Notes from the visit. The buyer is a brand that sells home goods online only. They want a round robotic vacuum cleaner that also mops, for flats with hard floors and low-pile rugs. It is started from a phone over Wi-Fi or on the robot itself. Volume is 60,000 a year.

Their listing already promises 14.4 V, 21 W, 90 minutes a charge and 1,500 Pa of suction at the fan.

What they need:
- To pass under furniture: at most 100 mm high, and at most 400 mm across with everything that sticks out.
- At most 3.2 kg without water.
- At least 0.6 litres of dust and 0.5 litres of water.
- At least 0.25 m/s, and over 12 mm door sills when it isn't mopping.
- It cleans along skirting boards, touches furniture gently, and stops at stairs and when lifted.
- One full run a day through a two-year warranty.

It must use their present dock. Two sprung contacts touch from below near the front, 66 mm apart between centres, with plus on the robot's right. The dock gives 19 V at 0.6 A, and the same adapter has a 5.5 x 2.1 mm plug. A recharge may take 6 hours.

Returns worry them most: hair jams, water in the electrics, and robots that arrive dead after months in a warehouse. Owners must be able to empty it, wash it and free it of hair without tools. A screwdriver is acceptable for the battery. Boxed, it must survive a parcel drop of 800 mm. It has to pass IEC 60335-2-2.

The listing photo is taken from above, so the top must look finished.

The maker is a small-appliance factory with moulding, assembly and test lines. Its suppliers cover stamping, die casting, turning, springs, powder metal, rubber, extrusion, foam, plating, sheet metal, circuit boards, motors and batteries.

The designer's answer:

**What the floor asks of it**

1. *Load cases.* I plan on 2.8 kg dry. Water and dust bring it to about 3.6 kg, or 35 N. On a rug, rolling at a tenth of the weight takes 3.5 N, and a damp pad pressed with 4.5 N drags with about 2 N. The drive therefore needs 5.5 N steadily. Sills set its peak.

**Dust, water and battery in one disc**

2. *Layout.* The body is 350 mm across. The wheels stand on its centre line, so it turns on the spot. The battery lies ahead of them, the roller between them and the dust bin behind. A flat tank hangs under the rear. The alternative is one lift-out box for dust and water. The bin's well gives about 0.85 litres. The side brushes' reach already takes up the width. Sunk 17 mm into the tank's place, the well would hold about 1.2, which just covers the 1.1 litres wanted, filter and partition. But the water would then stand inside the body, among the electrics. With the tank below, the bin keeps about 0.77 litres clear of its filter, and the tank holds about 0.57 (300 cm² by 19 mm).

3. *Finding its way.* A gyroscope and a Hall encoder on each wheel motor steer it. A laser turret would have to fit in the 12 mm left above the key, and would stand where the bin's lid opens.

**Keeping the tyres on the floor**

4. *Swinging arms.* With fixed wheels, a guard 6 mm off the floor that rests on a 12 mm sill would hold the tyres 6 mm up. Each wheel hangs on a 60 mm arm that drops 27 degrees, or 27 mm. The motor lies on the pivot, so its leads only twist. The gear train fills the arm: four meshes at 15 mm centres.

5. *Wheel drive.* The ratio is (37/13)³ x 29/11 = 61. The motor's 5,000 rpm becomes 82 rpm, or 0.30 m/s on a 70 mm tyre. Its 2.7 mN m gives 0.12 N m at about 75 % efficiency, which is 3.4 N a wheel and 6.9 N for both, against 5.5 N. On a 12 mm sill the lever is 26.4 mm. Half the dry weight, 13.7 N, then needs 0.36 N m. The drive is meant to give 0.4, but at 75 % efficiency the driver's limit of 0.53 A gives only about 0.36; it must rise to about 0.58 A. The tyre's middle lies 2 mm outside the middle of the outer bronze bush, so the bush takes the load almost directly.

6. *Arm spring.* Its hooks bear 75.7 mm apart, against 56 mm free. At 0.62 N/mm it pulls 12 N, which presses the tyre down with about 6 N. The robot's weight still folds the arm. Near peak torque the drive's reaction adds 6.7 N and can raise a light body, and the roller with it. That stays open: the controller must allow such torque only on a sill.

7. *Sills.* Two skids beside the caster slope from 3.5 mm up to about 18 mm. The bumper's chin ends 16 mm up, so a 12 mm sill passes below it.

**Picking up, and giving hair back**

8. *Roller.* An ABS core carries two bristle strips, which reach 0.6 mm into the pile, and two rubber blades. An 8:1 train turns it at 1,100 rpm. The guard unlatches by hand and the roller tilts out. The caster's pin snaps out too.

9. *Side brushes.* Each sweeps 84 mm from its axis and passes the body's side and nose. The ratio of 37 gives 150 rpm. One M3 screw holds each brush.

10. *Air.* Air passes the roller hood, bin, filters, duct and fan, and leaves through fifteen rear slots. The slots total 13 cm² against the fan's 5.3 cm² inlet, so they don't throttle it. The fan is brushless with ball bearings, because it runs at 15,000 rpm for some 1,100 hours in two years.

**Water that stays where it belongs**

11. *Pump.* A wick would go on wetting the floor under a parked robot, so a small pump feeds four nozzles. Three springs and its own weight press the floating mop bar down with about 4.5 N; a rigid bar would take weight off the tyres.

12. *Tank.* Two cones guide it, magnets hold it, and O-rings seal the deck's two spigots. A closed dome in the deck covers plug and vent, so a leak there can't reach the boards.

**Touching, seeing and stopping**

13. *Bumper.* It gives 3.5 mm at 1.6 to 3.4 N from two springs. Wedge-shaped slots turn a push from the side into rearward travel, so two light barriers are enough.

14. *Stairs.* Three sensors look down. The nose sensor is 36 mm ahead of the caster's contact, which leaves 0.12 s at 0.3 m/s. A switch above each arm reports lifting.

**Arriving alive**

15. *Power.* Four cells give 14.4 V x 3 Ah = 43.2 Wh. Cells of 2.2 Ah would give 31.7, which covers a run's 31.5 only while they are new. The controller ends a run after 90 minutes, so each takes 73 % of the charge, and 730 runs wear the pack like about 530 full charges. I buy cells rated to keep 80 % after 500; at that pace they end at 79 %, or 34 Wh. A rocker cuts the battery for storage. The charger works with the rocker off and revives a flat pack.

16. *Leads.* Most run over the modules, under the top shell. The lift and bin switches have smaller two-pin plugs, so their leads can't enter a motor's socket. Two silicone tubes join pump and spigots.

**Making**

- Shells, outer covers, bin and tank: moulded ABS, mostly 1.8 to 2.5 mm thick, with draft. Those with side openings or cross bores need slides.
- Trim and key: chrome-plated ABS. Screws enter from below, so none shows on top.
- Window and light ring: moulded polycarbonate.
- Gears: moulded acetal and nylon, paired so that no plastic runs on itself. Those between the motor and the last gear turn on 2 mm steel pins.
- Motor pinions: sintered, with a D-bore. Axles: turned, with milled flats.
- Caster stem: cold headed. Charging plates: stamped brass, nickel plated.
- Roller core: one constant section, so it is extruded and sawn.
- Tyres: TPE moulded over the wheels.
- Springs: coiled from steel wire, stainless for the mop. Circuit boards: FR4.
- Blades, seals, felts and mop pad: cut from sheet. Fan mount and fill plug: pressed rubber and silicone.
- Bought: motors, fan, pump, battery, filter, sensors, bristles, bushes, magnets and fasteners.

**Assembly**

1. Build the five gearboxes. Pins and gears go into one half, and the half with the motor closes it.
2. Fit caster, cliff sensors and bottom cover to the chassis.
3. Lay in the wheel arms, screw down their housings and hook the springs.
4. Fit roller deck, side brush drives, bumper sensors and infrared boards.
5. Fit pump, fan and duct, then the main board and its leads.
6. Screw on the finished top from below with six screws.
7. Add bumper, battery, roller, guard, side brushes and tank.

For service, the battery unplugs behind a door with two screws. To reach the boards, tank and bumper come off first, the bumper with eight screws; six more free the top.

**Check against the brief**

- 400 mm across: met, by 3 mm only. It is 397 slantwise, from a side brush's tip to the opposite rim; the hard body is 353.
- 100 mm high: met at rest and in steady driving, 88.2 at the key and under 90 while it is pressed. Near peak torque the arms can lift the body by up to 27 mm, past the limit. The torque allowed on level floor has to be worked out, and wedging under furniture is to be tested.
- 3.2 kg: 2.8 is planned; the parts' masses have still to be added up.
- Dust and water: met, about 0.77 and 0.57 litres.
- 0.25 m/s: met, 0.30.
- 90 minutes at 21 W: 31.5 of 43.2 Wh with a new battery, and of about 34 after two years of daily runs. The second figure rests on the cells' rating alone; to be tested. At full power the robot draws 2.1 A, or 30 W, and a new battery lasts 86 minutes, so the controller must hold the average to 21.
- 1,500 Pa: met by the fan's rating. Filter and ducts leave less at the floor.
- Recharge: 3 Ah at 0.55 A is 5.5 hours from flat plus the taper, and 4 after a run; to be tested against 6. At 0.5 A a flat pack would take all 6 before the taper. At about 90 % efficiency the charger draws up to 10.3 W of the dock's 11.4.
- Dock and plug: spacing, polarity and plug agree; contact height and the drive onto the dock are to be tested.
- Sills, with the tank off: torque suffices once the driver's limit is raised, but a standing start needs a grip of 1.15, more than rubber gives reliably. It needs a run-up; to be tested. If that fails, the tyres need deeper blocks that hook the edge.
- Skirting boards: bristles pass the body's side by 3 mm or more; pick-up to be tested.
- Stairs and lifting: missed when it backs off the dock toward a near stair; the rest is to be tested. No sensor looks backward, and an arm must drop 22 of its 27 degrees before its switch trips. The controller therefore lets it reverse only along the track it has just driven forward. Set on the dock by hand, it has no such track: it then backs out by 0.35 m, its own length, and turns. The manual asks for 1 m of level floor in front of the dock; with a stair nearer than that, nothing would stop it. A fourth cliff sensor, at the rear, and a notch in the tank's edge for its view must therefore be added before release.
- Furniture: 1.6 to 3.4 N in a slow push from the front; a knock at full speed is to be tested.
- Start by phone or on the robot: a key on top does the second; the main board has a radio for the first, whose link to the phone is to be tested.
- Finished top: met, no screw shows.
- Hair jams, water in the electrics, months in a warehouse: to be tested.
- No tools: met for bin, filter, pad, roller and caster; missed for the side brushes. Their hubs must snap onto the axles instead of being screwed, and pull off by hand. The catch and its force have to be worked out, and whether the brushes then stay on in a rug's fringe has to be tested. The model below doesn't have this yet, and it holds up the release.
- Parcel drop: to be tested. The magnets aren't trusted with it, so the tank needs its own place in the box.
- Two years: to be tested. By their rating the cells last, with 34 Wh left for a run's 31.5; the brushed motors are the doubt, and their supplier must rate them for 1,100 hours.
- IEC 60335-2-2: to be tested.
- 60,000 a year: not shown; the maker has to confirm moulds and lines for it, and find a cold header for the caster stem, which its suppliers don't cover.

design.py (build123d, millimetres) builds the pieces and their assembly, and ends with product, the parts list, where each made piece names the folder of its shop programs. Its other words: bodies: what moves as one, the first standing still; joins: how the copies of a body hold; joints: a tree, each at 0 in the pose drawn; stops: copies that meet at the end of a range; couples: gears, screws, belts and cables; followers: pushed along until they touch; rolls: how it runs on the floor; springs: their two ends; cables: drawn only; order: each copy with the way it comes from, and how far; show: about six seconds of the product at work; along: threaded on before the wire is fixed; limbs: a latch, tab or flap that bends as part of its piece; yearly: how many are made in a year; spec: the ratings, loads, sizes and flows of such a product; drives: what moves each axis. Part 1 of 4:

FILE: design.py
"""X is forward, y left, z up; the floor is z = 0."""

from math import acos, atan2, cos, degrees, hypot, pi, radians, sin, sqrt, tan

from build123d import *


# Mouldings
WALL, THIN = 2.5, 1.8
DRAFT, RIB_DRAFT = 1, 0.6
PRESS, SHAFT_PRESS = 0.08, 0.01  # interference on a diameter; in plastics a shoulder, clip or knurl holds as well
PIN_D, PIN_SEAT, PIN_SLIP, PIN_BORE = 2, 1.97, 2.02, 2.1  # ISO 2338 pins, and hinge pins with a knurled end
BIG_PILOT, BIG_CLEAR, BIG_BOSS = 2.3, 3.2, 6  # ISO 7049 ST2.9
SMALL_PILOT, SMALL_CLEAR, SMALL_BOSS = 1.75, 2.4, 4.6  # ISO 7049 ST2.2
SMALL_SINK = 4.4  # ISO 15065 countersink, 90 degrees, for ISO 7050 ST2.2
WASHER_T, WIDE_WASHER_T = 0.5, 0.8
MAGNET_D, MAGNET_T = 10, 2

# Top shell
RADIUS = 175
SEAM_Z, SEAM_GAP = 32, 0.3
CREASE_Z, CREASE_R = 77, 174.2
RING_Z, RING_OUT, RING_IN = 84, 167.5, 156
TRAY_Z = 78.5
TRAY_UNDER = TRAY_Z - WALL
SKIRT_R, SKIRT_NOTCH_Z = 164, 66
END_OUT, END_IN, END_GAP = (-5.5, 180), (2, 150), 8.5  # the slanted joint between shell and bumper
NOTCH_X, NOTCH_R = -137, 24.5
SLOT_L, SLOT_H, SLOT_PITCH, SLOT_ROWS, SLOT_MID_Z, BANK_PITCH = 37, 2.4, 6, 5, 58, 41
PORT_X, PORT_Y, ROCKER_Z, JACK_Z = -20, 170.3, 61, 41  # sunk so that the rocker stays within the width of the bumper
SPRUE_AT, SPRUE_D = (58, 0), 4.5  # under the panel
SHELL_SCREWS, SHELL_BOSS_Z = [(82, 63), (-50, 154.5), (-148, 67)], 67

# Lid, panel and key
LID_R, LID_Z, LID_EDGE = 151, 83, 1.5
HINGE_X, HINGE_Z, HINGE_PIN_Y, LID_OPEN = 125, LID_Z - WALL, 44, 95  # past upright, so that it stays open
LID_STOP_Z, LID_STOP_RIBS, HINGE_BLOCK = 66, (62, 71), (HINGE_X - 3.5, HINGE_X + 6)
LID_MAGNET_X, LID_MAGNET_GAP = -140, 1
TRIM_HALF, TRIM_X, TRIM_R, TRIM_W = 46, 10, 27, 2.4
PANEL_Z, LEDGE_Z, BEVEL_W = 87, 85.8, 6.5
TRIM_PEGS, PEG_D = [(TRIM_X, 12), (50, TRIM_HALF), (120, TRIM_HALF)], 1.5
PEG_HOLE, PEG_FLOAT = PEG_D + 0.06, 0.3  # one peg locates the trim; the others float so far each way along it
PANEL_SCREWS = [(60, 34), (120, 34)]
KEY_X, KEY_L, KEY_W, KEY_Z = 33, 60, 20, 88.2
KEY_PIVOT_Z, KEY_TILT, KEY_SWITCH_Y, KEY_SCREW_Y = 81.5, 3, 17, 28.5
KEY_BOARD, KEY_BOARD_Z, TACT_H, TACT_PRELOAD = (28, 66), 70.2, 8, 0.25
KEY_SKIRT_Z = KEY_PIVOT_Z - 1.4

# Bumper
BUMPER_X, BUMPER_R = 2.5, 175.5  # at rest its centre stands ahead of the body's
BUMPER_Z0, BUMPER_CREASE_Z, BUMPER_Z, BUMPER_OUT, BUMPER_IN, BUMPER_WALL = 33, 76.5, 84.5, 167, 155, 2.6
BEAD_R, BEAD_W, BEAD_H, BEAD_ANGLE = 160.3, 6, 1.8, 85
WINDOW_X, WINDOW_SLANT, WINDOW_Z0, WINDOW_Z1, WINDOW_CORNER, WINDOW_LAP, WINDOW_SEAT_R = 26.5, 12, 42.5, 70.5, 9, 2, 173.3
WINDOW_CREST_Z = WINDOW_Z1 - WINDOW_CORNER  # where it reaches farthest back
STRIP_Z, STRIP_TOP, STRIP_T, STRIP_TUCK = 24.3, BUMPER_Z0 - SEAM_GAP, 2, 3
BUMPER_TRAVEL, BUMPER_SCREW_R, BUMPER_SCREW_ANGLES = 3.5, 169.6, (-60, -20, 20, 60)
GUIDE_R, GUIDE_ANGLES, GUIDE_D, GUIDE_SWAY = 161.3, (-80, -35, 35, 80), 4.4, 1.8
CHIN_R, CHIN_T, CHIN_Z, CHIN_ARCS = 164.6, 2, 16, [(-76, -39), (-32, 32), (39, 76)]  # feels what is too high to climb
BUMPER_SPRING = dict(wire=0.5, outer=6, active_coils=14, free_length=23, fitted_length=20)
BUMPER_SPRING_AT, BARRIER_AT = (143, 24, 39), (140, 39, SEAM_Z)

# Chassis
FLOOR_Z, FLOOR_R, SHELF_Z, DECK_Z = 12, 151, 26.6, 29.5
FLOOR_TOP = FLOOR_Z + WALL
STEP_X, STEP_Y, STEP_REAR_X = -3.5, 90.5, -41  # the recess for the tank
DECK_RIBS = [(116, 151), (126, 151), (136, 151), (151, 158), (160, 120)]  # angle and inner radius
COVER_T, COVER_X, COVER_SCREWS = 2, 53, [(62, 74), (133, 57), (82, 106)]
BATTERY_X, BATTERY, BAY_Y0, BAY_Y1, BAY_Z, LEAD_Y = 83, (37, 68, 37), -36, 45, 51, 39.5
DOOR_SCREWS, DOOR = [(BATTERY_X, -43), (BATTERY_X, 52)], (60, 105, -49, 58)
PLATE_AT, PLATE_L, PLATE_W, PLATE_T, PLATE_H, PLATE_FLANGE = (122, 33), 20, 16, 0.5, 2.6, 5
TAB_W, TAB_H, TAB_OUT, RECEPTACLE_H = 2.8, 9, 2, 12  # a 2.8 x 0.5 tab, DIN 46244
TAB_AT = (PLATE_AT[0] + PLATE_L / 2 + PLATE_FLANGE + TAB_OUT - PLATE_T / 2, PLATE_AT[1])
CLIFF, CLIFF_LUG, CLIFF_LUG_Z, NOSE_X = (8, 14, 10), 12.5, 6.5, 156.8  # the nose sensor looks down 36 ahead of the caster
CLIFF_AT = {"left": (53, 126.5, FLOOR_TOP), "right": (53, -126.5, FLOOR_TOP), "nose": (NOSE_X, 0, SHELF_Z + WALL)}
CLIFF_SCREWS = [(x + way * CLIFF_LUG, y, z + CLIFF_LUG_Z) for (x, y, z), way in zip(CLIFF_AT.values(), (1, 1, -1))]
SKID_Y, SKID_T, SKID_Z, SKID_TOP = 21.5, 3, 3.5, 19  # two ramps that lift the nose and the caster over a 15 mm threshold, with the tank off
PROW_Z, PROW_REACH, PROW_ANGLE = 17, 9, 62  # the cover's rim slopes up, for sills that are met at a slant
BAY_SOCKET = (12, 7, 13)
BOARD_T, BOARD, BOARD_Z, BOARD_SCREWS = 1.6, (52, 136, -54, 54), 58, [(56, 45), (128, 47)]
BOARD_NOTCH, SOCKET_H = 8, 6  # the battery's lead comes up through the notch
EYE_ANGLES, EYE_R, EYE_Z, EYE_BOARD, EYE_HOLE_Y = (-62, -26, 0, 26, 62), 157.5, 52, (-12.5, 3.5, -13, 13), 10
EYE_SOCKET_X, EYE_LAMP_Y, BAFFLE, ENCODER_SOCKET_Y = -9.2, 3.5, (10, 7, 4), 10.2

# The main board's sockets, each at the middle of its pins
SIDE_SOCKETS = {"wheel": (67, 49.5), "cliff": (97, 49.5), "brush": (105.5, 49.5), "lift": (56.5, 37), "barrier": (131.5, 38)}
SOCKETS = {
    **{f"{side} {name}": (x, s * y) for name, (x, y) in SIDE_SOCKETS.items() for side, s in (("left", 1), ("right", -1))},
    **{f"eye {k + 1}": (131.5, (k - 2) * 13.3) for k in range(5)},
    "battery": (BATTERY_X, 26), "switch": (72.5, 30), "jack": (95, 30), "plates": (123, 5.5), "nose cliff": (122, -6),
    "roller": (56.5, 27), "key": (56.5, 0), "fan": (56.5, -13), "pump": (56.5, -22.5), "bin": (56.5, -29.8),
}
ROWS_ALONG_X = {"battery", "switch", "jack", *[name for name, (x, y) in SOCKETS.items() if abs(y) > 45]}
CONTACT_SOCKETS, CONTACT_SOCKET_H = {"bin", "left lift", "right lift"}, 4.5  # JST ZH, so that no switch's lead fits the PH socket of a motor or the pump

# Gears, motors and axles
MODULE, PINION_Z, WHEEL_Z, BRUSH_Z = 0.6, 13, 37, 60
LAST_MODULE, LAST_PINION_Z, LAST_WHEEL_Z = 0.75, 11, 29
SHIFT, BACKLASH = 0.3, 0.06
CENTRES, BRUSH_CENTRES, IDLER_CENTRES = MODULE * (PINION_Z + WHEEL_Z) / 2, MODULE * (PINION_Z + BRUSH_Z) / 2, 21.9
GEAR_W, LEVEL_STEP, END_PLAY, ROOF_GAP = 3, 3.9, 0.15, 0.7  # wheels that overlap pass 0.9 apart
LEVELS = [2.3 + k * LEVEL_STEP for k in range(4)]  # above the motor's face
ARM_PIN_L, BRUSH_PIN_L, DRIVE_PIN_L, PIN_FLOOR = 20, 16, 11, 0.5  # each gear's pin is shut in between two blind seats
PIN_FLOAT = 0.15  # each way along a slotted seat
BOX_R, GEAR_BOSS, LUG_OFF = 14.1, 4.6, 16.8
MOTOR_370, MOTOR_500, MOTOR_BOSS, MOTOR_HOLES, MOTOR_TABS = (24.4, 30.8), (32, 19.5), 6.4, 17, 18
MOTOR_TAB_AT, ENCODER_D, ENCODER_T = [(MOTOR_TABS / 2, 0), (-MOTOR_TABS / 2, 0)], 26, 1
SHAFT_D, SHAFT_FLAT, PINION_LEVEL = 2, 0.5, LEVELS[0] - 0.2  # the pinion stops on the shoulder of the shaft's flat
AXLE_D, AXLE_FLAT, AXLE_SEAT, AXLE_JOURNAL, AXLE_END = 5.95, 2.2, 4.5, 13.5, 6  # two flats at each end lie AXLE_FLAT off the axis
AXLE_L, AXLE_DRILL, AXLE_TAP, AXLE_CHAMFER = AXLE_SEAT + AXLE_JOURNAL + AXLE_END, 9, 7, 0.4
AXLE_GROOVE, CLIP_ROOM = (4, 0.8), 1  # for a DIN 6799 4 clip between gear and bush
BUSH_BORE, BUSH_D, BUSH_L, SLEEVE_D = 6, 9, 4, 13  # ISO 2795 bushes
HUB_L = AXLE_END + 0.2  # longer than the flats, so that the screw clamps it

# Wheel modules
WHEEL_D, WHEEL_W, TRACK, RIM_R, TREAD_DEPTH, TREAD_BLOCKS = 70, 20, 252, 31, 1.8, 20
AXLE_Z, ARM_L, ARM_Y, ARM_DROP = WHEEL_D / 2, 4 * CENTRES, 94, 27
ARM_SPLIT, ARM_ROOF = 7, LEVELS[3] + AXLE_SEAT + ROOF_GAP
ARM_LUGS = [(18, LUG_OFF), (18, -LUG_OFF), (ARM_L + LUG_OFF, 0)]
COLLAR_D, STUB_D, PIVOT_PLAY, HORN_L, HORN_W, HORN_T = 27.9, 10, 0.25, 31, 7, 3
ARM_ROOM, ARM_THRUST, GUSSET_ANGLES = 0.8, 0.6, (0, 45, 90, 135, 180, 225, 270, 315)
WELL_Y0, WELL_Y1, WELL_Y2 = ARM_Y - ARM_ROOM, ARM_Y + ARM_ROOF + THIN + ARM_ROOM, TRACK / 2 + WHEEL_W / 2 + 2
WELL = [(-23, WELL_Y0), (75.2, WELL_Y0), (75.2, WELL_Y1), (43, WELL_Y1), (43, WELL_Y2), (-38, WELL_Y2), (-38, 112), (-23, 112)]
WELL_T, HOUSING_Z, HOUSING_T, HOUSING_SCREWS = 2.2, 55.5, 2, [(-30, 103), (10, 145.2), (71, 123)]
ARM_SPRING = dict(wire=0.9, outer=7, active_coils=46, free_length=56, fitted_length=73.5)  # the robot folds it also without its tank, and while the wheel drives
ARM_SPRING_Y, ARM_SPRING_Z = ARM_Y + ARM_SPLIT + HORN_T / 2, AXLE_Z + HORN_L
ARM_SPRING_X = ARM_L - HORN_W / 2 - ARM_SPRING["fitted_length"]
LIFT, LIFT_PLUNGER, LIFT_TRAVEL, LIFT_PRESS, LIFT_LUG = (12.8, 5.8, 9), 2.1, 2, 1.3, 9.5
CAM_H, CAM_L, CAM_W = BOX_R + 0.1, 9, 5  # a flat on the arm that comes level at full drop; it trips the switch at 22 degrees
LIFT_AT = (ARM_L + CAM_L - 1, ARM_SPRING_Y + 1, AXLE_Z + CAM_H - LIFT_PRESS + LIFT_PLUNGER)
LIFT_SCREW = (LIFT_AT[0], LIFT_AT[1] - LIFT_LUG)

# Caster
CASTER_X, TRAIL, CASTER_D, CASTER_W, CASTER_WELL_D, CASTER_ROOF, SOCKET_Z = 127, 6, 18, 14, 36, 28, 38
STEM_D, STEM_L, STEM_HEAD, STEM_Z, FORK_Z = 4, 20, (7, 1.4), 20.5, 24.5

# Side brushes
BRUSH_AT, BRUSH_BOX_Z, BRUSH_BOX_ANGLE, BRUSH_R = (100, 95), 45, 55, 84  # the bristles pass the bumper's side and its nose
BRUSH_SPLIT, BRUSH_ROOF, BRUSH_BOX_R = 4, LEVELS[2] + GEAR_W + ROOF_GAP, 21
BRUSH_GEARS = [(sqrt(BRUSH_CENTRES**2 - (CENTRES / 2) ** 2), side * CENTRES / 2) for side in (-1, 1)]
BRUSH_MOTOR = (BRUSH_GEARS[0][0] - CENTRES * cos(radians(30)), 0)
BRUSH_LUGS, BRUSH_TIE = [(-24.8, 0), (38.5, 0)], (37.2, 10)
BRUSH_AXLE = LEVELS[2] + GEAR_W - AXLE_SEAT
BRUSH_HUB_Z = BRUSH_BOX_Z - BRUSH_AXLE - AXLE_L
HUB_R, TUFT_Z, TUFT_D, TUFT_X0, TUFT_X1, TUFT_ARM = 11, -4.1, 2.8, 5, 11, 13

# Roller
ROLLER_X, ROLLER_Z, ROLLER_R, CORE_D, CORE_L, CORE_BORE, GROOVE_W, GROOVE_R = 22, 19, 19.6, 18, 146, 6.4, 2, 6  # the bristles reach into the floor's pile
HOOD_R, HOOD_HALF, HOOD_T, HOOD_SCREWS = 20.6, 75.5, 2, [(47.8, 30), (47.8, -30), (11.5, -81.5)]
THROAT_HALF, INLET = 37, (32, 46, 58)  # half width, lower and upper edge
DRIVE_Y, DRIVE_SPLIT, DRIVE_ROOF = 78, 6, LEVELS[1] + GEAR_W + 0.6
DRIVE_IDLER, DRIVE_GEAR = (0, IDLER_CENTRES), (0, IDLER_CENTRES + CENTRES)
DRIVE_MOTOR, DRIVE_LUGS = (-CENTRES, DRIVE_GEAR[1]), [(17, 19), (-17, 19), (12, 49)]
JOURNAL_D, CAP_W, STUB_GAP, STUB_L, STUB_TAPER = 9, 12, 0.6, 5, 8
GUARD_Z, GUARD, GUARD_MOUTH, GUARD_RAMP_Z = 6, (STEP_X, 52, -88, 88), 34, FLOOR_Z - COVER_T + 0.2
HOOK_X, HOOK_Y, HOOK_Z, HOOK_W = 41.4, 83.4, 20, 4.6
LATCH_X, LATCH_Y, LATCH_W, LATCH_T, LATCH_SPAN, LATCH_TOP, LATCH_BARB = 3.3, 79, 6.4, 1.6, 6.8, 27, 1

# Bin, filters and fan
BIN_X0, BIN_X1, BIN_HALF, BIN_WING_X, BIN_R, BIN_Z, BIN_GAP = -104, -3, 88, -44, 145.5, 78, 0.5
BIN_RIM_Z, RIM_SEAL = 76, (2, 3)
FLAP_ROOT, FLAP_OPEN = -5, 60  # the suction lifts the flap; at rest it keeps the dust in
BIN_LATCH_Z, BIN_LATCH_W, BIN_TAB_W, BIN_TAB_T, BIN_BARB, BIN_FLARE, BIN_LATCH_BEND = 68, 8, 16, 1, 1.2, 3, 7
BIN_HINGE_X, BIN_HINGE_Y, KNUCKLE_D, KNUCKLE_W, BIN_HEEL, BIN_OPEN = BIN_X0 - 2.5, 56, 4.6, 5, 3.2, 105
OUTLET, SEAL_T, SEAL_W = (40, 59, 70.5), 5, 5
FILTER_T, FILTER_HALF, FILTER_H, FILTER_SILL, FILTER_RAIL = 13.5, 50, 40, 2, 1.6
FILTER_SEAL_T, FILTER_GAP, FILTER_TAB, FILTER_KEY = 4, 2.8, (30, 10), 2
FILTER_X = BIN_X0 + BIN_GAP + THIN + FILTER_GAP + FILTER_T + FILTER_RAIL  # the lips of its guides, at the rim
HANDLE_X, HANDLE_Z, HANDLE_HALF, HANDLE_L, HANDLE_T = -58, 76.2, 45, 34, 4
FAN_X, FAN_D, FAN_Z, FAN_H, FAN_INLET, MOUNT_T = -138, 56, 34, 21, 26, 2
DUCT_X, DUCT_Z, DUCT_SCREW_Y = -106.8, 57, 38
BIN_MAGNET_AT, REED_Z = (-13.5, -74), 40

# Tank, pump and mop
TANK_Z0, TANK_Z1, TANK_R0, TANK_R1, TANK_GAP = 6.5, 27.5, 154.5, 172, 3
TANK_MAGNETS, PORT_CAP_W, PORT_CAP_T, SOCKET_DEPTH = [(-25, 60), (-155, 45)], 10, 1, 6.5
SUCTION_AT, DELIVERY_AT, SPIGOT_D, FILL_AT, FILL_D = (-118, -72), (-118, -54), 4, (-126, 84), 16
VALVE_D, VALVE_BARREL, VALVE_L, VALVE_FLANGE, VALVE_GRIP, VALVE_GAP, DIP_D = 4.8, 3, 7, (7, 0.8), 0.2, 1, 7.6  # a duckbill in the dip tube, VALVE_GAP over the floor
PUMP_AT, PUMP, PUMP_MOTOR_D, PUMP_PORT_Z, PUMP_LUG, PUMP_LUG_Z = (-126, -98), (15, 32), 12, 26, 11, 15
PUMP_SCREW = (PUMP_AT[0] + PUMP_LUG, PUMP_AT[1])
FILL_TAB, VENT_AT, DOME_W, DOME_H = 19, (FILL_AT[0], 60), 23, 6
GRIP_ANGLE, GRIP_R, GRIP_W = 120, 141, 40  # a finger recess at each side
PILOT_AT, PILOT_D, PILOT_L, PILOT_POINT = (-58, 112), 10, 11, 6  # two cones that find the tank before the spigots do
DRIP_X, DRIP_YS, FORK_X, RAIL_T, CHANNEL = -76, (-78, -26, 26, 78), -82, 1.8, (2.4, 0.8)
MOP_X, MOP_R, MOP_T, PAD_T, MOP_SKI = -62, 148, 1.8, 3, 7
MOP_POSTS, MOP_POST_D, MOP_POST_Z, MOP_CUP_D, MOP_RISE, MOP_FALL = [(-84, 98), (-84, -98), (-135, 0)], 4.6, 8.6, 13, 1.7, 1.5
MOP_SPRING = dict(wire=0.5, outer=7, active_coils=9, free_length=16, fitted_length=10)  # the three press the pad down with 4.5 N
MOP_CUP_Z = MOP_POST_Z + MOP_FALL + MOP_T
MOP_POCKET_Z = MOP_CUP_Z + MOP_SPRING["fitted_length"]
SILL_RIBS, SILL_RIB_Z = range(-120, 121, 30), 4.2  # lead a sill under the mop


# ---------------------------------------------------------------- sketches and features


def both(places):
    """Each place on the left and on the right."""
    return [(p[0], side * p[1], *p[2:]) for p in places for side in (1, -1)]


def polar(radius, angle):
    return radius * cos(radians(angle)), radius * sin(radians(angle))


def shape(points, corner=0, grow=0):
    with BuildSketch() as s:
        with BuildLine():
            Polyline(*points, close=True)
        make_face()
        if corner:
            fillet(s.vertices(), corner)
        if grow:
            offset(amount=grow)
    return s.sketch


def rect(x0, x1, y0, y1, corner=0):
    return shape([(x0, y0), (x1, y0), (x1, y1), (x0, y1)], corner)


def rects(places, length, width, corner=0):
    with BuildSketch() as s:
        with Locations(*[p[:2] for p in places]):
            add(rect(-length / 2, length / 2, -width / 2, width / 2, corner))
    return s.sketch


def discs(places, d):
    with BuildSketch() as s:
        with Locations(*[p[:2] for p in places]):
            Circle(d / 2)
    return s.sketch


def disc(d, x=0, y=0):
    return discs([(x, y)], d)


def slot(a, b, width):
    """A round-ended bar between two centres."""
    with BuildSketch() as s:
        with Locations(((a[0] + b[0]) / 2, (a[1] + b[1]) / 2)):
            SlotCenterToCenter(hypot(b[0] - a[0], b[1] - a[1]), width, rotation=degrees(atan2(b[1] - a[1], b[0] - a[0])))
    return s.sketch


def oblongs(places, d, reach, angle=0):
    """Round holes drawn out by reach each way, along x or at an angle to it."""
    with BuildSketch() as s:
        with Locations(*places):
            SlotCenterToCenter(2 * reach, d, rotation=angle)
    return s.sketch


def joined(*sketches, less=(), within=None, twin=False):
    """Sketches united, less others; twin repeats them on the other side."""
    with BuildSketch() as s:
        for sketch in sketches:
            add(sketch)
        for sketch in less:
            add(sketch, mode=Mode.SUBTRACT)
        if within:
            add(within, mode=Mode.INTERSECT)
        if twin:
            mirror(about=Plane.XZ)
    return s.sketch


def prism(sketch, z0, z1, angle=DRAFT, on=Plane.XY):
    """The sketch has its size at z0 and narrows by the draft angle toward z1."""
    plane = on.offset(z0)
    way = on.z_dir * (1 if z1 > z0 else -1)
    with BuildPart() as p:
        for face in sketch.faces():
            with BuildPart():
                extrude(plane * face, amount=abs(z1 - z0), dir=way)
                if angle:
                    sides = [f for f in faces() if abs(f.normal_at().dot(way)) < 0.01]
                    draft(sides, Plane(plane.origin, z_dir=way), angle)
    return p.part


def pad(sketch, z0, z1, angle=DRAFT, on=Plane.XY):
    add(prism(sketch, z0, z1, angle, on))


def cut(sketch, z0, z1, angle=DRAFT, on=Plane.XY):
    add(prism(sketch, z0, z1, angle, on), mode=Mode.SUBTRACT)


def turned(profile):
    """A solid of revolution about z through (radius, z) points, closed along the axis."""
    with BuildPart() as p:
        revolve(Plane.XZ * shape([(0, profile[0][1]), *profile, (0, profile[-1][1])]), Axis.Z)
    return p.part


def ring(profile, angle=360):
    with BuildPart() as p:
        revolve(Plane.XZ * shape(profile), Axis.Z, angle)
    return p.part


def repeat(part, places, mode=Mode.ADD):
    with Locations(*[p if isinstance(p, Location) else p[:2] for p in places]):
        add(part, mode=mode)


def cone(d, tip, root, angle=RIB_DRAFT):
    """A drafted round post: d across at its tip."""
    return turned([(d / 2, tip), (d / 2 + abs(tip - root) * tan(radians(angle)), root)])


def posts(places, d, tip, root):
    repeat(cone(d, tip, root), places)


def cores(places, d, tip, root):
    repeat(cone(d, tip, root), places, Mode.SUBTRACT)


def holes(places, d, mouth, end, lead=0.3, straight=10.5):
    """Holes with a lead-in at the mouth; those deeper than straight narrow a little, for their core pins."""
    way, depth = (1 if end > mouth else -1), abs(end - mouth)
    entry = [(d / 2 + lead, mouth), (d / 2, mouth + way * lead)] if lead else [(d / 2, mouth)]
    repeat(turned([*entry, (d / 2 - (depth > straight) * depth * tan(radians(RIB_DRAFT)), end)]), places, Mode.SUBTRACT)


def seats(places, d, mouth, end, lead=0.2):
    """Holes for pins: straight for the last 3 mm, drafted and led in from the mouth."""
    way, drafted = (1 if end > mouth else -1), abs(end - mouth) - 3
    wide = d / 2 + max(drafted, 0) * tan(radians(RIB_DRAFT))
    neck = [(d / 2, end - way * 3)] if drafted > 0.3 else []
    repeat(turned([(wide + lead, mouth), (wide if neck else d / 2, mouth + way * lead), *neck, (d / 2, end)]), places, Mode.SUBTRACT)


def slotted_seats(places, d, mouth, end, lead):
    """Seats that open upward and let a pin float along x."""
    neck, throat = end + 3, mouth - lead
    cut(oblongs(places, d, PIN_FLOAT), end, neck, 0)
    cut(oblongs(places, d, PIN_FLOAT), neck, throat, -RIB_DRAFT)
    cut(oblongs(places, d + 2 * (throat - neck) * tan(radians(RIB_DRAFT)), PIN_FLOAT), throat, mouth, -45)


ORIGIN = [(0, 0)]
SIDE = Plane.XZ  # a sketch in x and z; its height runs toward -y
FRONT = Plane.YZ  # a sketch in y and z; its height runs toward +x


# ---------------------------------------------------------------- top shell, lid, panel and bumper


def rear_half(shift=0):
    (x0, y0), (x1, y1) = END_OUT, END_IN
    return shape([(-200, -y0), (x0 + shift, -y0), (x1 + shift, -y1), (x1 + shift, y1), (x0 + shift, y0), (-200, y0)])


def bin_outline(grow=0):
    """The bin's well: narrow between the wheels, with a wing behind each."""
    with BuildSketch() as s:
        add(joined(rect(BIN_X0, BIN_X1, -BIN_HALF, BIN_HALF), rect(BIN_X0, BIN_WING_X, -RADIUS, RADIUS), within=disc(2 * BIN_R)))
        fillet(s.vertices(), 6)
        if grow:
            offset(amount=grow)
    return s.sketch


def panel_outline(grow):
    """The U of the trim's middle line, widened by grow."""
    return rect(TRIM_X - grow, 220 - 3 * grow, -TRIM_HALF - grow, TRIM_HALF + grow, TRIM_R + grow)


def key_outline(grow=0):
    return slot((KEY_X, (KEY_W - KEY_L) / 2), (KEY_X, (KEY_L - KEY_W) / 2), KEY_W + 2 * grow)


def cradle(u, z, d, way=1):
    """An open bearing: a half round at (u, z) that opens upward, or downward."""
    return joined(disc(d, u, z), shape([(u - d / 2, z), (u + d / 2, z), (u + d / 2 + 0.5, z + way * 25), (u - d / 2 - 0.5, z + way * 25)]))


SHELL_Z0 = SEAM_Z + SEAM_GAP


def shell_skirt():
    """The front of the top shell, behind the bumper."""
    return turned([(SKIRT_R, SHELL_Z0), (SKIRT_R - 0.7, TRAY_Z - 1), (SKIRT_R - 1.7, TRAY_Z)])


def shell_room():
    """The hollow under the rear of the top shell."""
    with BuildPart() as p:
        under = RING_Z - WALL
        add(turned([(RADIUS - 2.5, SEAM_Z - 1), (CREASE_R - 2.3, CREASE_Z - 1), (RING_OUT - 1, under), (RING_IN + WALL, under), (RING_IN + 1.9, TRAY_UNDER)]))
        add(prism(rear_half(-WALL), SEAM_Z - 1, RING_Z, RIB_DRAFT), mode=Mode.INTERSECT)
        repeat(turned([(NOTCH_R - 1.5, TRAY_UNDER), (NOTCH_R + WALL, RING_Z)]), [(NOTCH_X, 0)], Mode.SUBTRACT)
        behind_ports = rect(PORT_X - 11.5, 5, PORT_Y - 2, RADIUS + 5)
        cut(behind_ports, JACK_Z, RING_Z, -RIB_DRAFT)
        cut(behind_ports, JACK_Z, SEAM_Z - 2, RIB_DRAFT)
    return p.part


def well_plan(grow=0):
    """The bin's outline, with bays for the latch and the hinges of its cover."""
    hinges = rects(both([(BIN_X0, BIN_HINGE_Y)]), 13 + 2 * grow, 2 * KNUCKLE_W + 2 + 2 * grow)
    return joined(bin_outline(grow), hinges, rects([(BIN_X1, 0)], 10.4 + 2 * grow, BIN_TAB_W + 2 + 2 * grow))


def bin_well():
    return prism(well_plan(), TRAY_Z, SEAM_Z - 1)


def lid_stop_x(z):
    """Where the open lid's underside lies at this height."""
    lean = radians(LID_OPEN - 90)
    return HINGE_X - (HINGE_Z - TRAY_Z) / cos(lean) - (HINGE_Z - z) * tan(lean)


def side_view(points):
    """A profile in x and z, right across the robot."""
    return prism(shape(points), -RADIUS, RADIUS, 0, SIDE)


def make_top_shell():
    with BuildPart() as p:
        add(turned([(RADIUS - 0.2, SHELL_Z0), (CREASE_R, CREASE_Z), (RING_OUT, RING_Z), (RING_IN + 0.4, RING_Z), (RING_IN, RING_Z - 0.4), (RING_IN - 0.3, TRAY_Z)]))
        add(prism(rear_half(), SHELL_Z0, RING_Z + 1, RIB_DRAFT), mode=Mode.INTERSECT)
        add(shell_skirt())
        add(shell_room(), mode=Mode.SUBTRACT)
        add(turned([(SKIRT_R - 2, SEAM_Z - 1), (SKIRT_R - 2.7, TRAY_UNDER)]), mode=Mode.SUBTRACT)
        repeat(turned([(NOTCH_R - 3, TRAY_Z), (NOTCH_R, RING_Z)]), [(NOTCH_X, 0)], Mode.SUBTRACT)  # finger notch
        # Bin well, open toward the roller's throat and the fan's duct
        pad(well_plan(2), TRAY_Z, SHELL_Z0)
        add(bin_well(), mode=Mode.SUBTRACT)
        cut(rects([(BIN_X1, 0)], 20, 2 * THROAT_HALF + 5), SEAM_Z, SKIRT_NOTCH_Z)
        cut(rects([(BIN_X0, 0)], 10, 2 * OUTLET[0] + 14), SEAM_Z, TRAY_UNDER)
        # Openings for the sensors, springs and flags
        cut(rect(130, RADIUS, -87, 87), SEAM_Z, SKIRT_NOTCH_Z)
        repeat(prism(rect(150, RADIUS, -16, 16), SEAM_Z, SKIRT_NOTCH_Z), [Rot(Z=EYE_ANGLES[0]), Rot(Z=EYE_ANGLES[-1])], Mode.SUBTRACT)
        # Three banks of exhaust slots
        cut(rects([(k * BANK_PITCH, SLOT_MID_Z + (row - (SLOT_ROWS - 1) / 2) * SLOT_PITCH) for k in (-1, 0, 1) for row in range(SLOT_ROWS)], SLOT_L, SLOT_H, 0.5), -RADIUS - 1, -158, 0, FRONT)
        # Recess for the rocker switch (19 x 12.7 cut-out) and the M8 jack
        cut(rect(PORT_X - 9.5, PORT_X + 9.5, SEAM_Z - 5, ROCKER_Z + 14.5, 2), -PORT_Y, -RADIUS - 2, -DRAFT, SIDE)
        cut(joined(rects([(PORT_X, ROCKER_Z)], 12.9, 19.2), disc(8.2, PORT_X, JACK_Z)), -PORT_Y, 3 - PORT_Y, 0, SIDE)
        # Screw bosses
        posts(both(SHELL_SCREWS[:1]), BIG_BOSS, SHELL_BOSS_Z, TRAY_UNDER)
        posts(both(SHELL_SCREWS[1:]), BIG_BOSS, SHELL_BOSS_Z, RING_Z - WALL)
        holes(both(SHELL_SCREWS[:1]), BIG_PILOT, SHELL_BOSS_Z, TRAY_UNDER + 0.5)
        holes(both(SHELL_SCREWS[1:]), BIG_PILOT, SHELL_BOSS_Z, RING_Z - WALL + 0.5)
        posts(both([(KEY_X, KEY_SCREW_Y)]), SMALL_BOSS, KEY_BOARD_Z + BOARD_T, TRAY_UNDER)
        holes(both([(KEY_X, KEY_SCREW_Y)]), SMALL_PILOT, KEY_BOARD_Z + BOARD_T, TRAY_Z - 1.1)
        holes(both(PANEL_SCREWS), SMALL_CLEAR, TRAY_UNDER, TRAY_Z, 0)
        posts([SPRUE_AT], SPRUE_D, RING_Z, TRAY_Z)
        seat = TRAY_Z - LID_MAGNET_GAP
        posts([(LID_MAGNET_X, 0)], MAGNET_D + 2.6, seat - MAGNET_T, TRAY_UNDER)
        holes([(LID_MAGNET_X, 0)], MAGNET_D + 0.1, seat - MAGNET_T, seat)
        # Cradles for the lid's pins, and pockets for its tips with a ribbed wall that stops them
        edge, foot = TRIM_HALF + BEVEL_W, lid_stop_x(LID_STOP_Z) - WALL
        pad(joined(rect(foot, HINGE_X, edge + 1, LID_STOP_RIBS[-1] + 2), twin=True), LID_STOP_Z, TRAY_UNDER, -DRAFT)
        ribs = prism(rects(both([(foot - 8, y) for y in LID_STOP_RIBS]), 20, 1.7), TRAY_UNDER, LID_STOP_Z, RIB_DRAFT)
        add(ribs & side_view([(foot + 1, TRAY_UNDER), (foot + 1, LID_STOP_Z + 0.5), (foot - 17, TRAY_UNDER)]))
        bearings = prism(joined(rect(*HINGE_BLOCK, HINGE_PIN_Y - 1, edge - 0.1), twin=True), TRAY_Z, HINGE_Z + 1)
        add(bearings - prism(cradle(HINGE_X, HINGE_Z, PIN_BORE), -60, 60, 0, SIDE))
        low = LID_STOP_Z - 1
        pockets = prism(joined(rect(foot, LID_R, edge + 0.2, 88), within=disc(2 * LID_R + 4), twin=True), TRAY_Z, low, 0)
        add(pockets & side_view([(lid_stop_x(TRAY_Z), TRAY_Z), (LID_R, TRAY_Z), (LID_R, low), (lid_stop_x(low), low)]), mode=Mode.SUBTRACT)
        # Cradles for the key, two props on which it rocks and which bear a foot, and a window for its switches and lamps
        pad(rects([(KEY_X + side * (KEY_W / 2 - 1.4), 0) for side in (1, -1)], 3.2, 2), KEY_SKIRT_Z - 0.06, TRAY_Z, -DRAFT)
        bearings = prism(rects([(KEY_X + side * (KEY_W / 2 + 3.2), 0) for side in (1, -1)], 2.2, 6), TRAY_Z, KEY_PIVOT_Z + 1)
        add(bearings - prism(cradle(0, KEY_PIVOT_Z, 2.55), 0, 60, 0, FRONT))
        cut(rects([(KEY_X, 0)], 12, 46, 2), TRAY_Z, TRAY_UNDER, 0)
    return p.part


def make_lid():
    with BuildPart() as p:
        add(turned([(LID_R, TRAY_Z), (LID_R - 0.05, LID_Z - LID_EDGE), (LID_R - LID_EDGE, LID_Z)]))
        add(turned([(LID_R - THIN, TRAY_Z), (LID_R - THIN - 0.1, HINGE_Z)]), mode=Mode.SUBTRACT)
        # Knuckles, magnet seat, and ribs that bear a push on the open lid until the robot tips, at 8 N
        edge = TRIM_HALF + BEVEL_W
        along = [rect(20, LID_R, edge, edge + 2.4), *[rect(20, LID_R, edge + 4.3 * k, edge + 4.3 * k + 1.8) for k in range(1, 7)]]
        pad(joined(rect(HINGE_X - 3, HINGE_X + 3, edge, LID_R), *along, within=disc(2 * LID_R - 2), twin=True), HINGE_Z, TRAY_Z)
        pad(joined(rects([(x, 0) for x in (20, 50, 80, 104)], 1.2, 2 * LID_R), within=disc(2 * LID_R - 2)), HINGE_Z, TRAY_Z + 0.3)
        posts([(LID_MAGNET_X, 0)], MAGNET_D + 2.6, HINGE_Z - MAGNET_T, HINGE_Z)
        holes([(LID_MAGNET_X, 0)], MAGNET_D + 0.1, HINGE_Z - MAGNET_T, HINGE_Z)
        cut(panel_outline(BEVEL_W + 0.5), TRAY_Z, LID_Z, RIB_DRAFT)
        cut(rect(-LID_R - 1, -LID_R + 3, -13, 13), TRAY_Z, HINGE_Z)  # finger grip
        cut(disc(PIN_SEAT, HINGE_X, HINGE_Z), -LID_R, LID_R, 0, SIDE)
    return p.part


def panel_outside():
    with BuildPart() as p:
        pad(panel_outline(BEVEL_W), TRAY_Z, LID_Z + 0.2, RIB_DRAFT)
        foot = BEVEL_W - (LID_Z + 0.2 - TRAY_Z) * tan(radians(RIB_DRAFT))
        pad(panel_outline(foot), LID_Z + 0.2, LEDGE_Z, degrees(atan2(foot - TRIM_W / 2, LEDGE_Z - LID_Z - 0.2)))
        pad(panel_outline(-TRIM_W / 2 - 0.05), LEDGE_Z, PANEL_Z)
        add(cone(2 * LID_R - 0.3, PANEL_Z + 1, TRAY_Z), mode=Mode.INTERSECT)
    return p.part


def make_panel():
    under = PANEL_Z - WALL
    with BuildPart() as p:
        add(panel_outside())
        with BuildPart(mode=Mode.SUBTRACT):
            pad(panel_outline(BEVEL_W - 2), TRAY_Z, LID_Z - 1)
            pad(panel_outline(BEVEL_W - 2.3), LID_Z - 1, LEDGE_Z - THIN, 55)
            pad(panel_outline(-3.2), LEDGE_Z - THIN, under)
            add(cone(2 * (LID_R - WALL), PANEL_Z, TRAY_Z), mode=Mode.INTERSECT)
        cut(key_outline(1.9), PANEL_Z, under, 0)
        posts(both(PANEL_SCREWS), SMALL_BOSS, TRAY_Z, under)
        holes(both(PANEL_SCREWS), SMALL_PILOT, TRAY_Z, under + 0.5)
        # A round hole for one of the trim's pegs, and slots along the strip for the others
        locating, beside, *on_legs = both(TRIM_PEGS)
        holes([locating], PEG_HOLE, LEDGE_Z, LEDGE_Z - THIN, 0)
        cut(joined(oblongs([beside], PEG_HOLE, PEG_FLOAT, 90), oblongs(on_legs, PEG_HOLE, PEG_FLOAT)), LEDGE_Z, LEDGE_Z - THIN, 0)
        # A notch for each of the lid's cradles, and a rib over it that holds the pin down
        cut(joined(rect(HINGE_BLOCK[0] - 0.3, HINGE_BLOCK[1] + 0.3, HINGE_PIN_Y - 2, 60), twin=True), TRAY_Z, HINGE_Z + 1.1)
        keepers = prism(joined(rect(HINGE_X - 0.8, HINGE_X + 0.8, HINGE_PIN_Y - 4, 60), twin=True), HINGE_Z + 1.1, under + 0.2, -RIB_DRAFT)
        add(keepers & panel_outside())
    return p.part


def make_trim():
    with BuildPart() as p:
        pad(panel_outline(TRIM_W / 2), LEDGE_Z, PANEL_Z + 0.2, 5)
        cut(panel_outline(-TRIM_W / 2), LEDGE_Z, PANEL_Z + 0.2, -DRAFT)
        add(cone(2 * LID_R - 0.3, PANEL_Z + 1, TRAY_Z), mode=Mode.INTERSECT)
        repeat(turned([(PEG_D / 2, LEDGE_Z), (PEG_D / 2, LEDGE_Z - 2.2), (PEG_D / 2 - 0.3, LEDGE_Z - 2.6)]), both(TRIM_PEGS))
    return p.part


def make_light_ring():
    flange = PANEL_Z - WALL
    with BuildPart() as p:
        pad(key_outline(1.8), flange, PANEL_Z + 0.4)
        pad(key_outline(4), flange, flange - 1.5)
        pad(key_outline(1.8), flange - 1.5, TRAY_Z)
        cut(key_outline(0.5), PANEL_Z + 0.4, TRAY_Z, RIB_DRAFT)
        cut(cradle(0, KEY_PIVOT_Z, 2.55, -1), 0, 60, 0, FRONT)
    return p.part

def make_key():
    with BuildPart() as p:
        pad(key_outline(), KEY_PIVOT_Z, KEY_Z)
        fillet(p.edges().group_by(Axis.Z)[-1], 0.8)
        pad(key_outline(), KEY_PIVOT_Z, KEY_SKIRT_Z)  # a skirt whose ends land on the tray
        pad(disc(2.4, 0, KEY_PIVOT_Z), KEY_X - KEY_W / 2 - 4.2, KEY_X + KEY_W / 2 + 4.2, 0, FRONT)  # trunnions
        cut(key_outline(-1.6), KEY_SKIRT_Z, KEY_Z - 1.7)
        posts(both([(KEY_X, KEY_SWITCH_Y)]), 2, KEY_BOARD_Z + BOARD_T + TACT_H, KEY_Z - 1)
        cut(rects([(KEY_X, 0)], 10, 0.7), KEY_Z, KEY_Z - 0.3, 10)  # the line between its halves
    return p.part


BUMPER_SCREWS = [polar(BUMPER_SCREW_R, a) for a in BUMPER_SCREW_ANGLES]
GUIDES = [polar(GUIDE_R, a) for a in GUIDE_ANGLES]


def bumper_end():
    """All that lies behind the bumper's ends. Bumper, window and strip are drawn about their own centre."""
    return rear_half(END_GAP - BUMPER_X)


def bumper_outside():
    return turned([(BUMPER_R, BUMPER_Z0), (CREASE_R + 0.1, BUMPER_CREASE_Z), (BUMPER_OUT, BUMPER_Z)])


def bumper_room():
    inside = CREASE_R + 0.1 - BUMPER_WALL
    return turned([(RADIUS - BUMPER_WALL, BUMPER_Z0), (inside, BUMPER_CREASE_Z - 1.1), (BUMPER_OUT - 0.5, BUMPER_Z - 3.2), (BUMPER_IN, BUMPER_Z - 1.6), (BUMPER_IN, BUMPER_Z)])


def window_outline(inset):
    """The window seen from the side; it widens a little toward the front, for draft."""
    x0, x1, z0, z1 = WINDOW_X + inset, RADIUS + 10, WINDOW_Z0 + inset, WINDOW_Z1 - inset
    rise = (x1 - x0) * tan(radians(RIB_DRAFT))
    with BuildSketch() as s:
        add(shape([(x0 + WINDOW_SLANT, z0), (x1, z0 - rise), (x1, z1 + rise), (x0, z1)]))
        fillet(s.vertices().sort_by(Axis.X)[:2], WINDOW_CORNER - inset)
    return prism(s.sketch, -RADIUS - 5, RADIUS + 5, 0, SIDE)


def make_bumper():
    x, y, z = BUMPER_SPRING_AT[0] - BUMPER_X, *BUMPER_SPRING_AT[1:]
    seat = x + BUMPER_SPRING["fitted_length"]
    with BuildPart() as p:
        add(bumper_outside())
        with BuildPart(mode=Mode.SUBTRACT):
            add(bumper_room())
            # Screw bosses, spring spigots and flags for the light barriers
            for sx, sy in BUMPER_SCREWS:
                boss = prism(rect(sy - SMALL_BOSS / 2, sy + SMALL_BOSS / 2, 0, BUMPER_Z0 + 8.8), sx - SMALL_BOSS / 2, sx + 14, -DRAFT, FRONT)
                add(boss & prism(slot((sx, sy), (sx + 20, sy), SMALL_BOSS + 1), BUMPER_Z0, BUMPER_Z, 0), mode=Mode.SUBTRACT)
            cut(discs([(y, z), (-y, z)], 4.4), RADIUS, x + 5, RIB_DRAFT, FRONT)
            cut(rects([(y, z), (-y, z)], 8, 1.6), RADIUS, seat, RIB_DRAFT, FRONT)
            cut(rects([(BARRIER_AT[1], z), (-BARRIER_AT[1], z)], 1.8, 5), RADIUS, BARRIER_AT[0] - BUMPER_X + 14, RIB_DRAFT, FRONT)
        cut(bumper_end(), BUMPER_Z0, BUMPER_Z, 0)
        add(window_outline(0) - prism(disc(2 * WINDOW_SEAT_R), 0, BUMPER_Z, 0), mode=Mode.SUBTRACT)
        add(window_outline(WINDOW_LAP), mode=Mode.SUBTRACT)
        holes(BUMPER_SCREWS, SMALL_PILOT, BUMPER_Z0, BUMPER_Z0 + 7.9)
        with BuildPart():  # the bead
            with BuildSketch(Plane.XY.offset(BUMPER_Z)):
                with BuildLine() as path:
                    CenterArc((0, 0), BEAD_R, -BEAD_ANGLE, 2 * BEAD_ANGLE)
                SlotArc(path.wire(), BEAD_W)
            extrude(amount=BEAD_H, taper=15)
            fillet(edges().group_by(Axis.Z)[-1], BEAD_H)
    return p.part


def make_window():
    mid, half = WINDOW_CREST_Z, 21
    out, lean = CREASE_R + 0.75, half * tan(radians(RIB_DRAFT))
    barrel = lambda r, way: turned([(r - way * lean, mid - half), (r, mid), (r - way * lean, mid + half)])
    with BuildPart() as p:
        add(barrel(out, 1) & window_outline(0.15))
        add(barrel(WINDOW_SEAT_R + 0.03, -1) - window_outline(WINDOW_LAP + 0.15), mode=Mode.SUBTRACT)
        add(barrel(out - 2.7, -1), mode=Mode.SUBTRACT)
    return p.part


def strip_outside():
    return turned([(BUMPER_R - STRIP_TUCK, STRIP_Z), (BUMPER_R, STRIP_TOP)]) - prism(bumper_end(), STRIP_TOP, STRIP_Z, -DRAFT)


def make_bumper_strip():
    top = STRIP_Z + STRIP_T
    with BuildPart() as p:
        add(strip_outside())
        add(turned([(BUMPER_R - STRIP_TUCK - 1.3, top), (BUMPER_R - 2.2, STRIP_TOP)]), mode=Mode.SUBTRACT)
        cut(slot((BUMPER_TRAVEL + 0.3 - BUMPER_X, -GUIDE_SWAY), (BUMPER_TRAVEL + 0.3 - BUMPER_X, GUIDE_SWAY), 2 * FLOOR_R + 4.4), STRIP_Z, top, 0)
        cut(rect(FLOOR_R, NOSE_X + CLIFF[0] / 2 + BUMPER_TRAVEL - BUMPER_X - 1, -9, 9), STRIP_Z, top, 0)  # the nose sensor looks through here
        for start, end in CHIN_ARCS:
            repeat(ring([(CHIN_R, STRIP_Z), (CHIN_R + 0.15, CHIN_Z), (CHIN_R + CHIN_T - 0.15, CHIN_Z), (CHIN_R + CHIN_T, STRIP_Z)], end - start), [Rot(Z=start)])
            for angle in (start, end):
                repeat(turned([(CHIN_T / 2 + 0.2, STRIP_Z), (CHIN_T / 2 + 0.05, CHIN_Z)]), [polar(CHIN_R + CHIN_T / 2, angle)])
        posts(BUMPER_SCREWS, SMALL_BOSS - 0.2, BUMPER_Z0, top)
        rib = prism(rect(BUMPER_SCREW_R, BUMPER_R - 2, -0.6, 0.6), STRIP_TOP, top, -RIB_DRAFT) & turned([(BUMPER_R - STRIP_TUCK - 1, STRIP_Z), (BUMPER_R - 1, STRIP_TOP)])
        repeat(rib, [Rot(Z=a) for a in BUMPER_SCREW_ANGLES])
        holes(BUMPER_SCREWS, SMALL_CLEAR, STRIP_Z, BUMPER_Z0, 0)
        # Wedge-shaped slots for the guide posts: a push from the side also drives the bumper back
        x0, x1 = 0.2 - BUMPER_X, BUMPER_TRAVEL - 0.2 - BUMPER_X
        wedge = [(x0, 0), (x0 + GUIDE_SWAY, -GUIDE_SWAY), (x1, -GUIDE_SWAY), (x1, GUIDE_SWAY), (x0 + GUIDE_SWAY, GUIDE_SWAY)]
        repeat(prism(shape(wedge, grow=GUIDE_D / 2 + 0.2), STRIP_Z, top, 0), GUIDES, Mode.SUBTRACT)
    return p.part


# ---------------------------------------------------------------- chassis and underside


def tank_recess(grow=0):
    return shape([(-200, -200), (STEP_REAR_X, -200), (STEP_REAR_X, -STEP_Y), (STEP_X, -STEP_Y), (STEP_X, STEP_Y), (STEP_REAR_X, STEP_Y), (STEP_REAR_X, 200), (-200, 200)], 3, grow)


def well_outline(grow=0):
    """The left wheel's well, with its arm."""
    return shape(WELL, 2.8, grow)


def brush_box(side):
    """The frame of a side brush's gearbox: its origin on the brush's axis at the motor's face, z downward."""
    return Plane((BRUSH_AT[0], side * BRUSH_AT[1], BRUSH_BOX_Z), x_dir=(*polar(1, -side * BRUSH_BOX_ANGLE), 0), z_dir=(0, 0, -1)).location


def at(frame, x, y, z=0):
    """A point of a frame, in the robot's coordinates."""
    return tuple((frame * Pos(x, y, z)).position)


def eye(angle):
    return Rot(Z=angle) * Pos(EYE_R, 0, EYE_Z)


def chassis_outside():
    with BuildPart() as p:
        add(turned([(FLOOR_R + 3, FLOOR_Z), (RADIUS - 0.05, DECK_Z), (RADIUS, SEAM_Z)]))
        add(prism(rear_half(), SEAM_Z, FLOOR_Z, RIB_DRAFT), mode=Mode.INTERSECT)
        add(turned([(FLOOR_R - 1, FLOOR_Z), (FLOOR_R, FLOOR_Z + 1), (FLOOR_R + 1.6, SHELF_Z), (SKIRT_R - 0.1, SHELF_Z), (SKIRT_R, SEAM_Z)]))
    return p.part
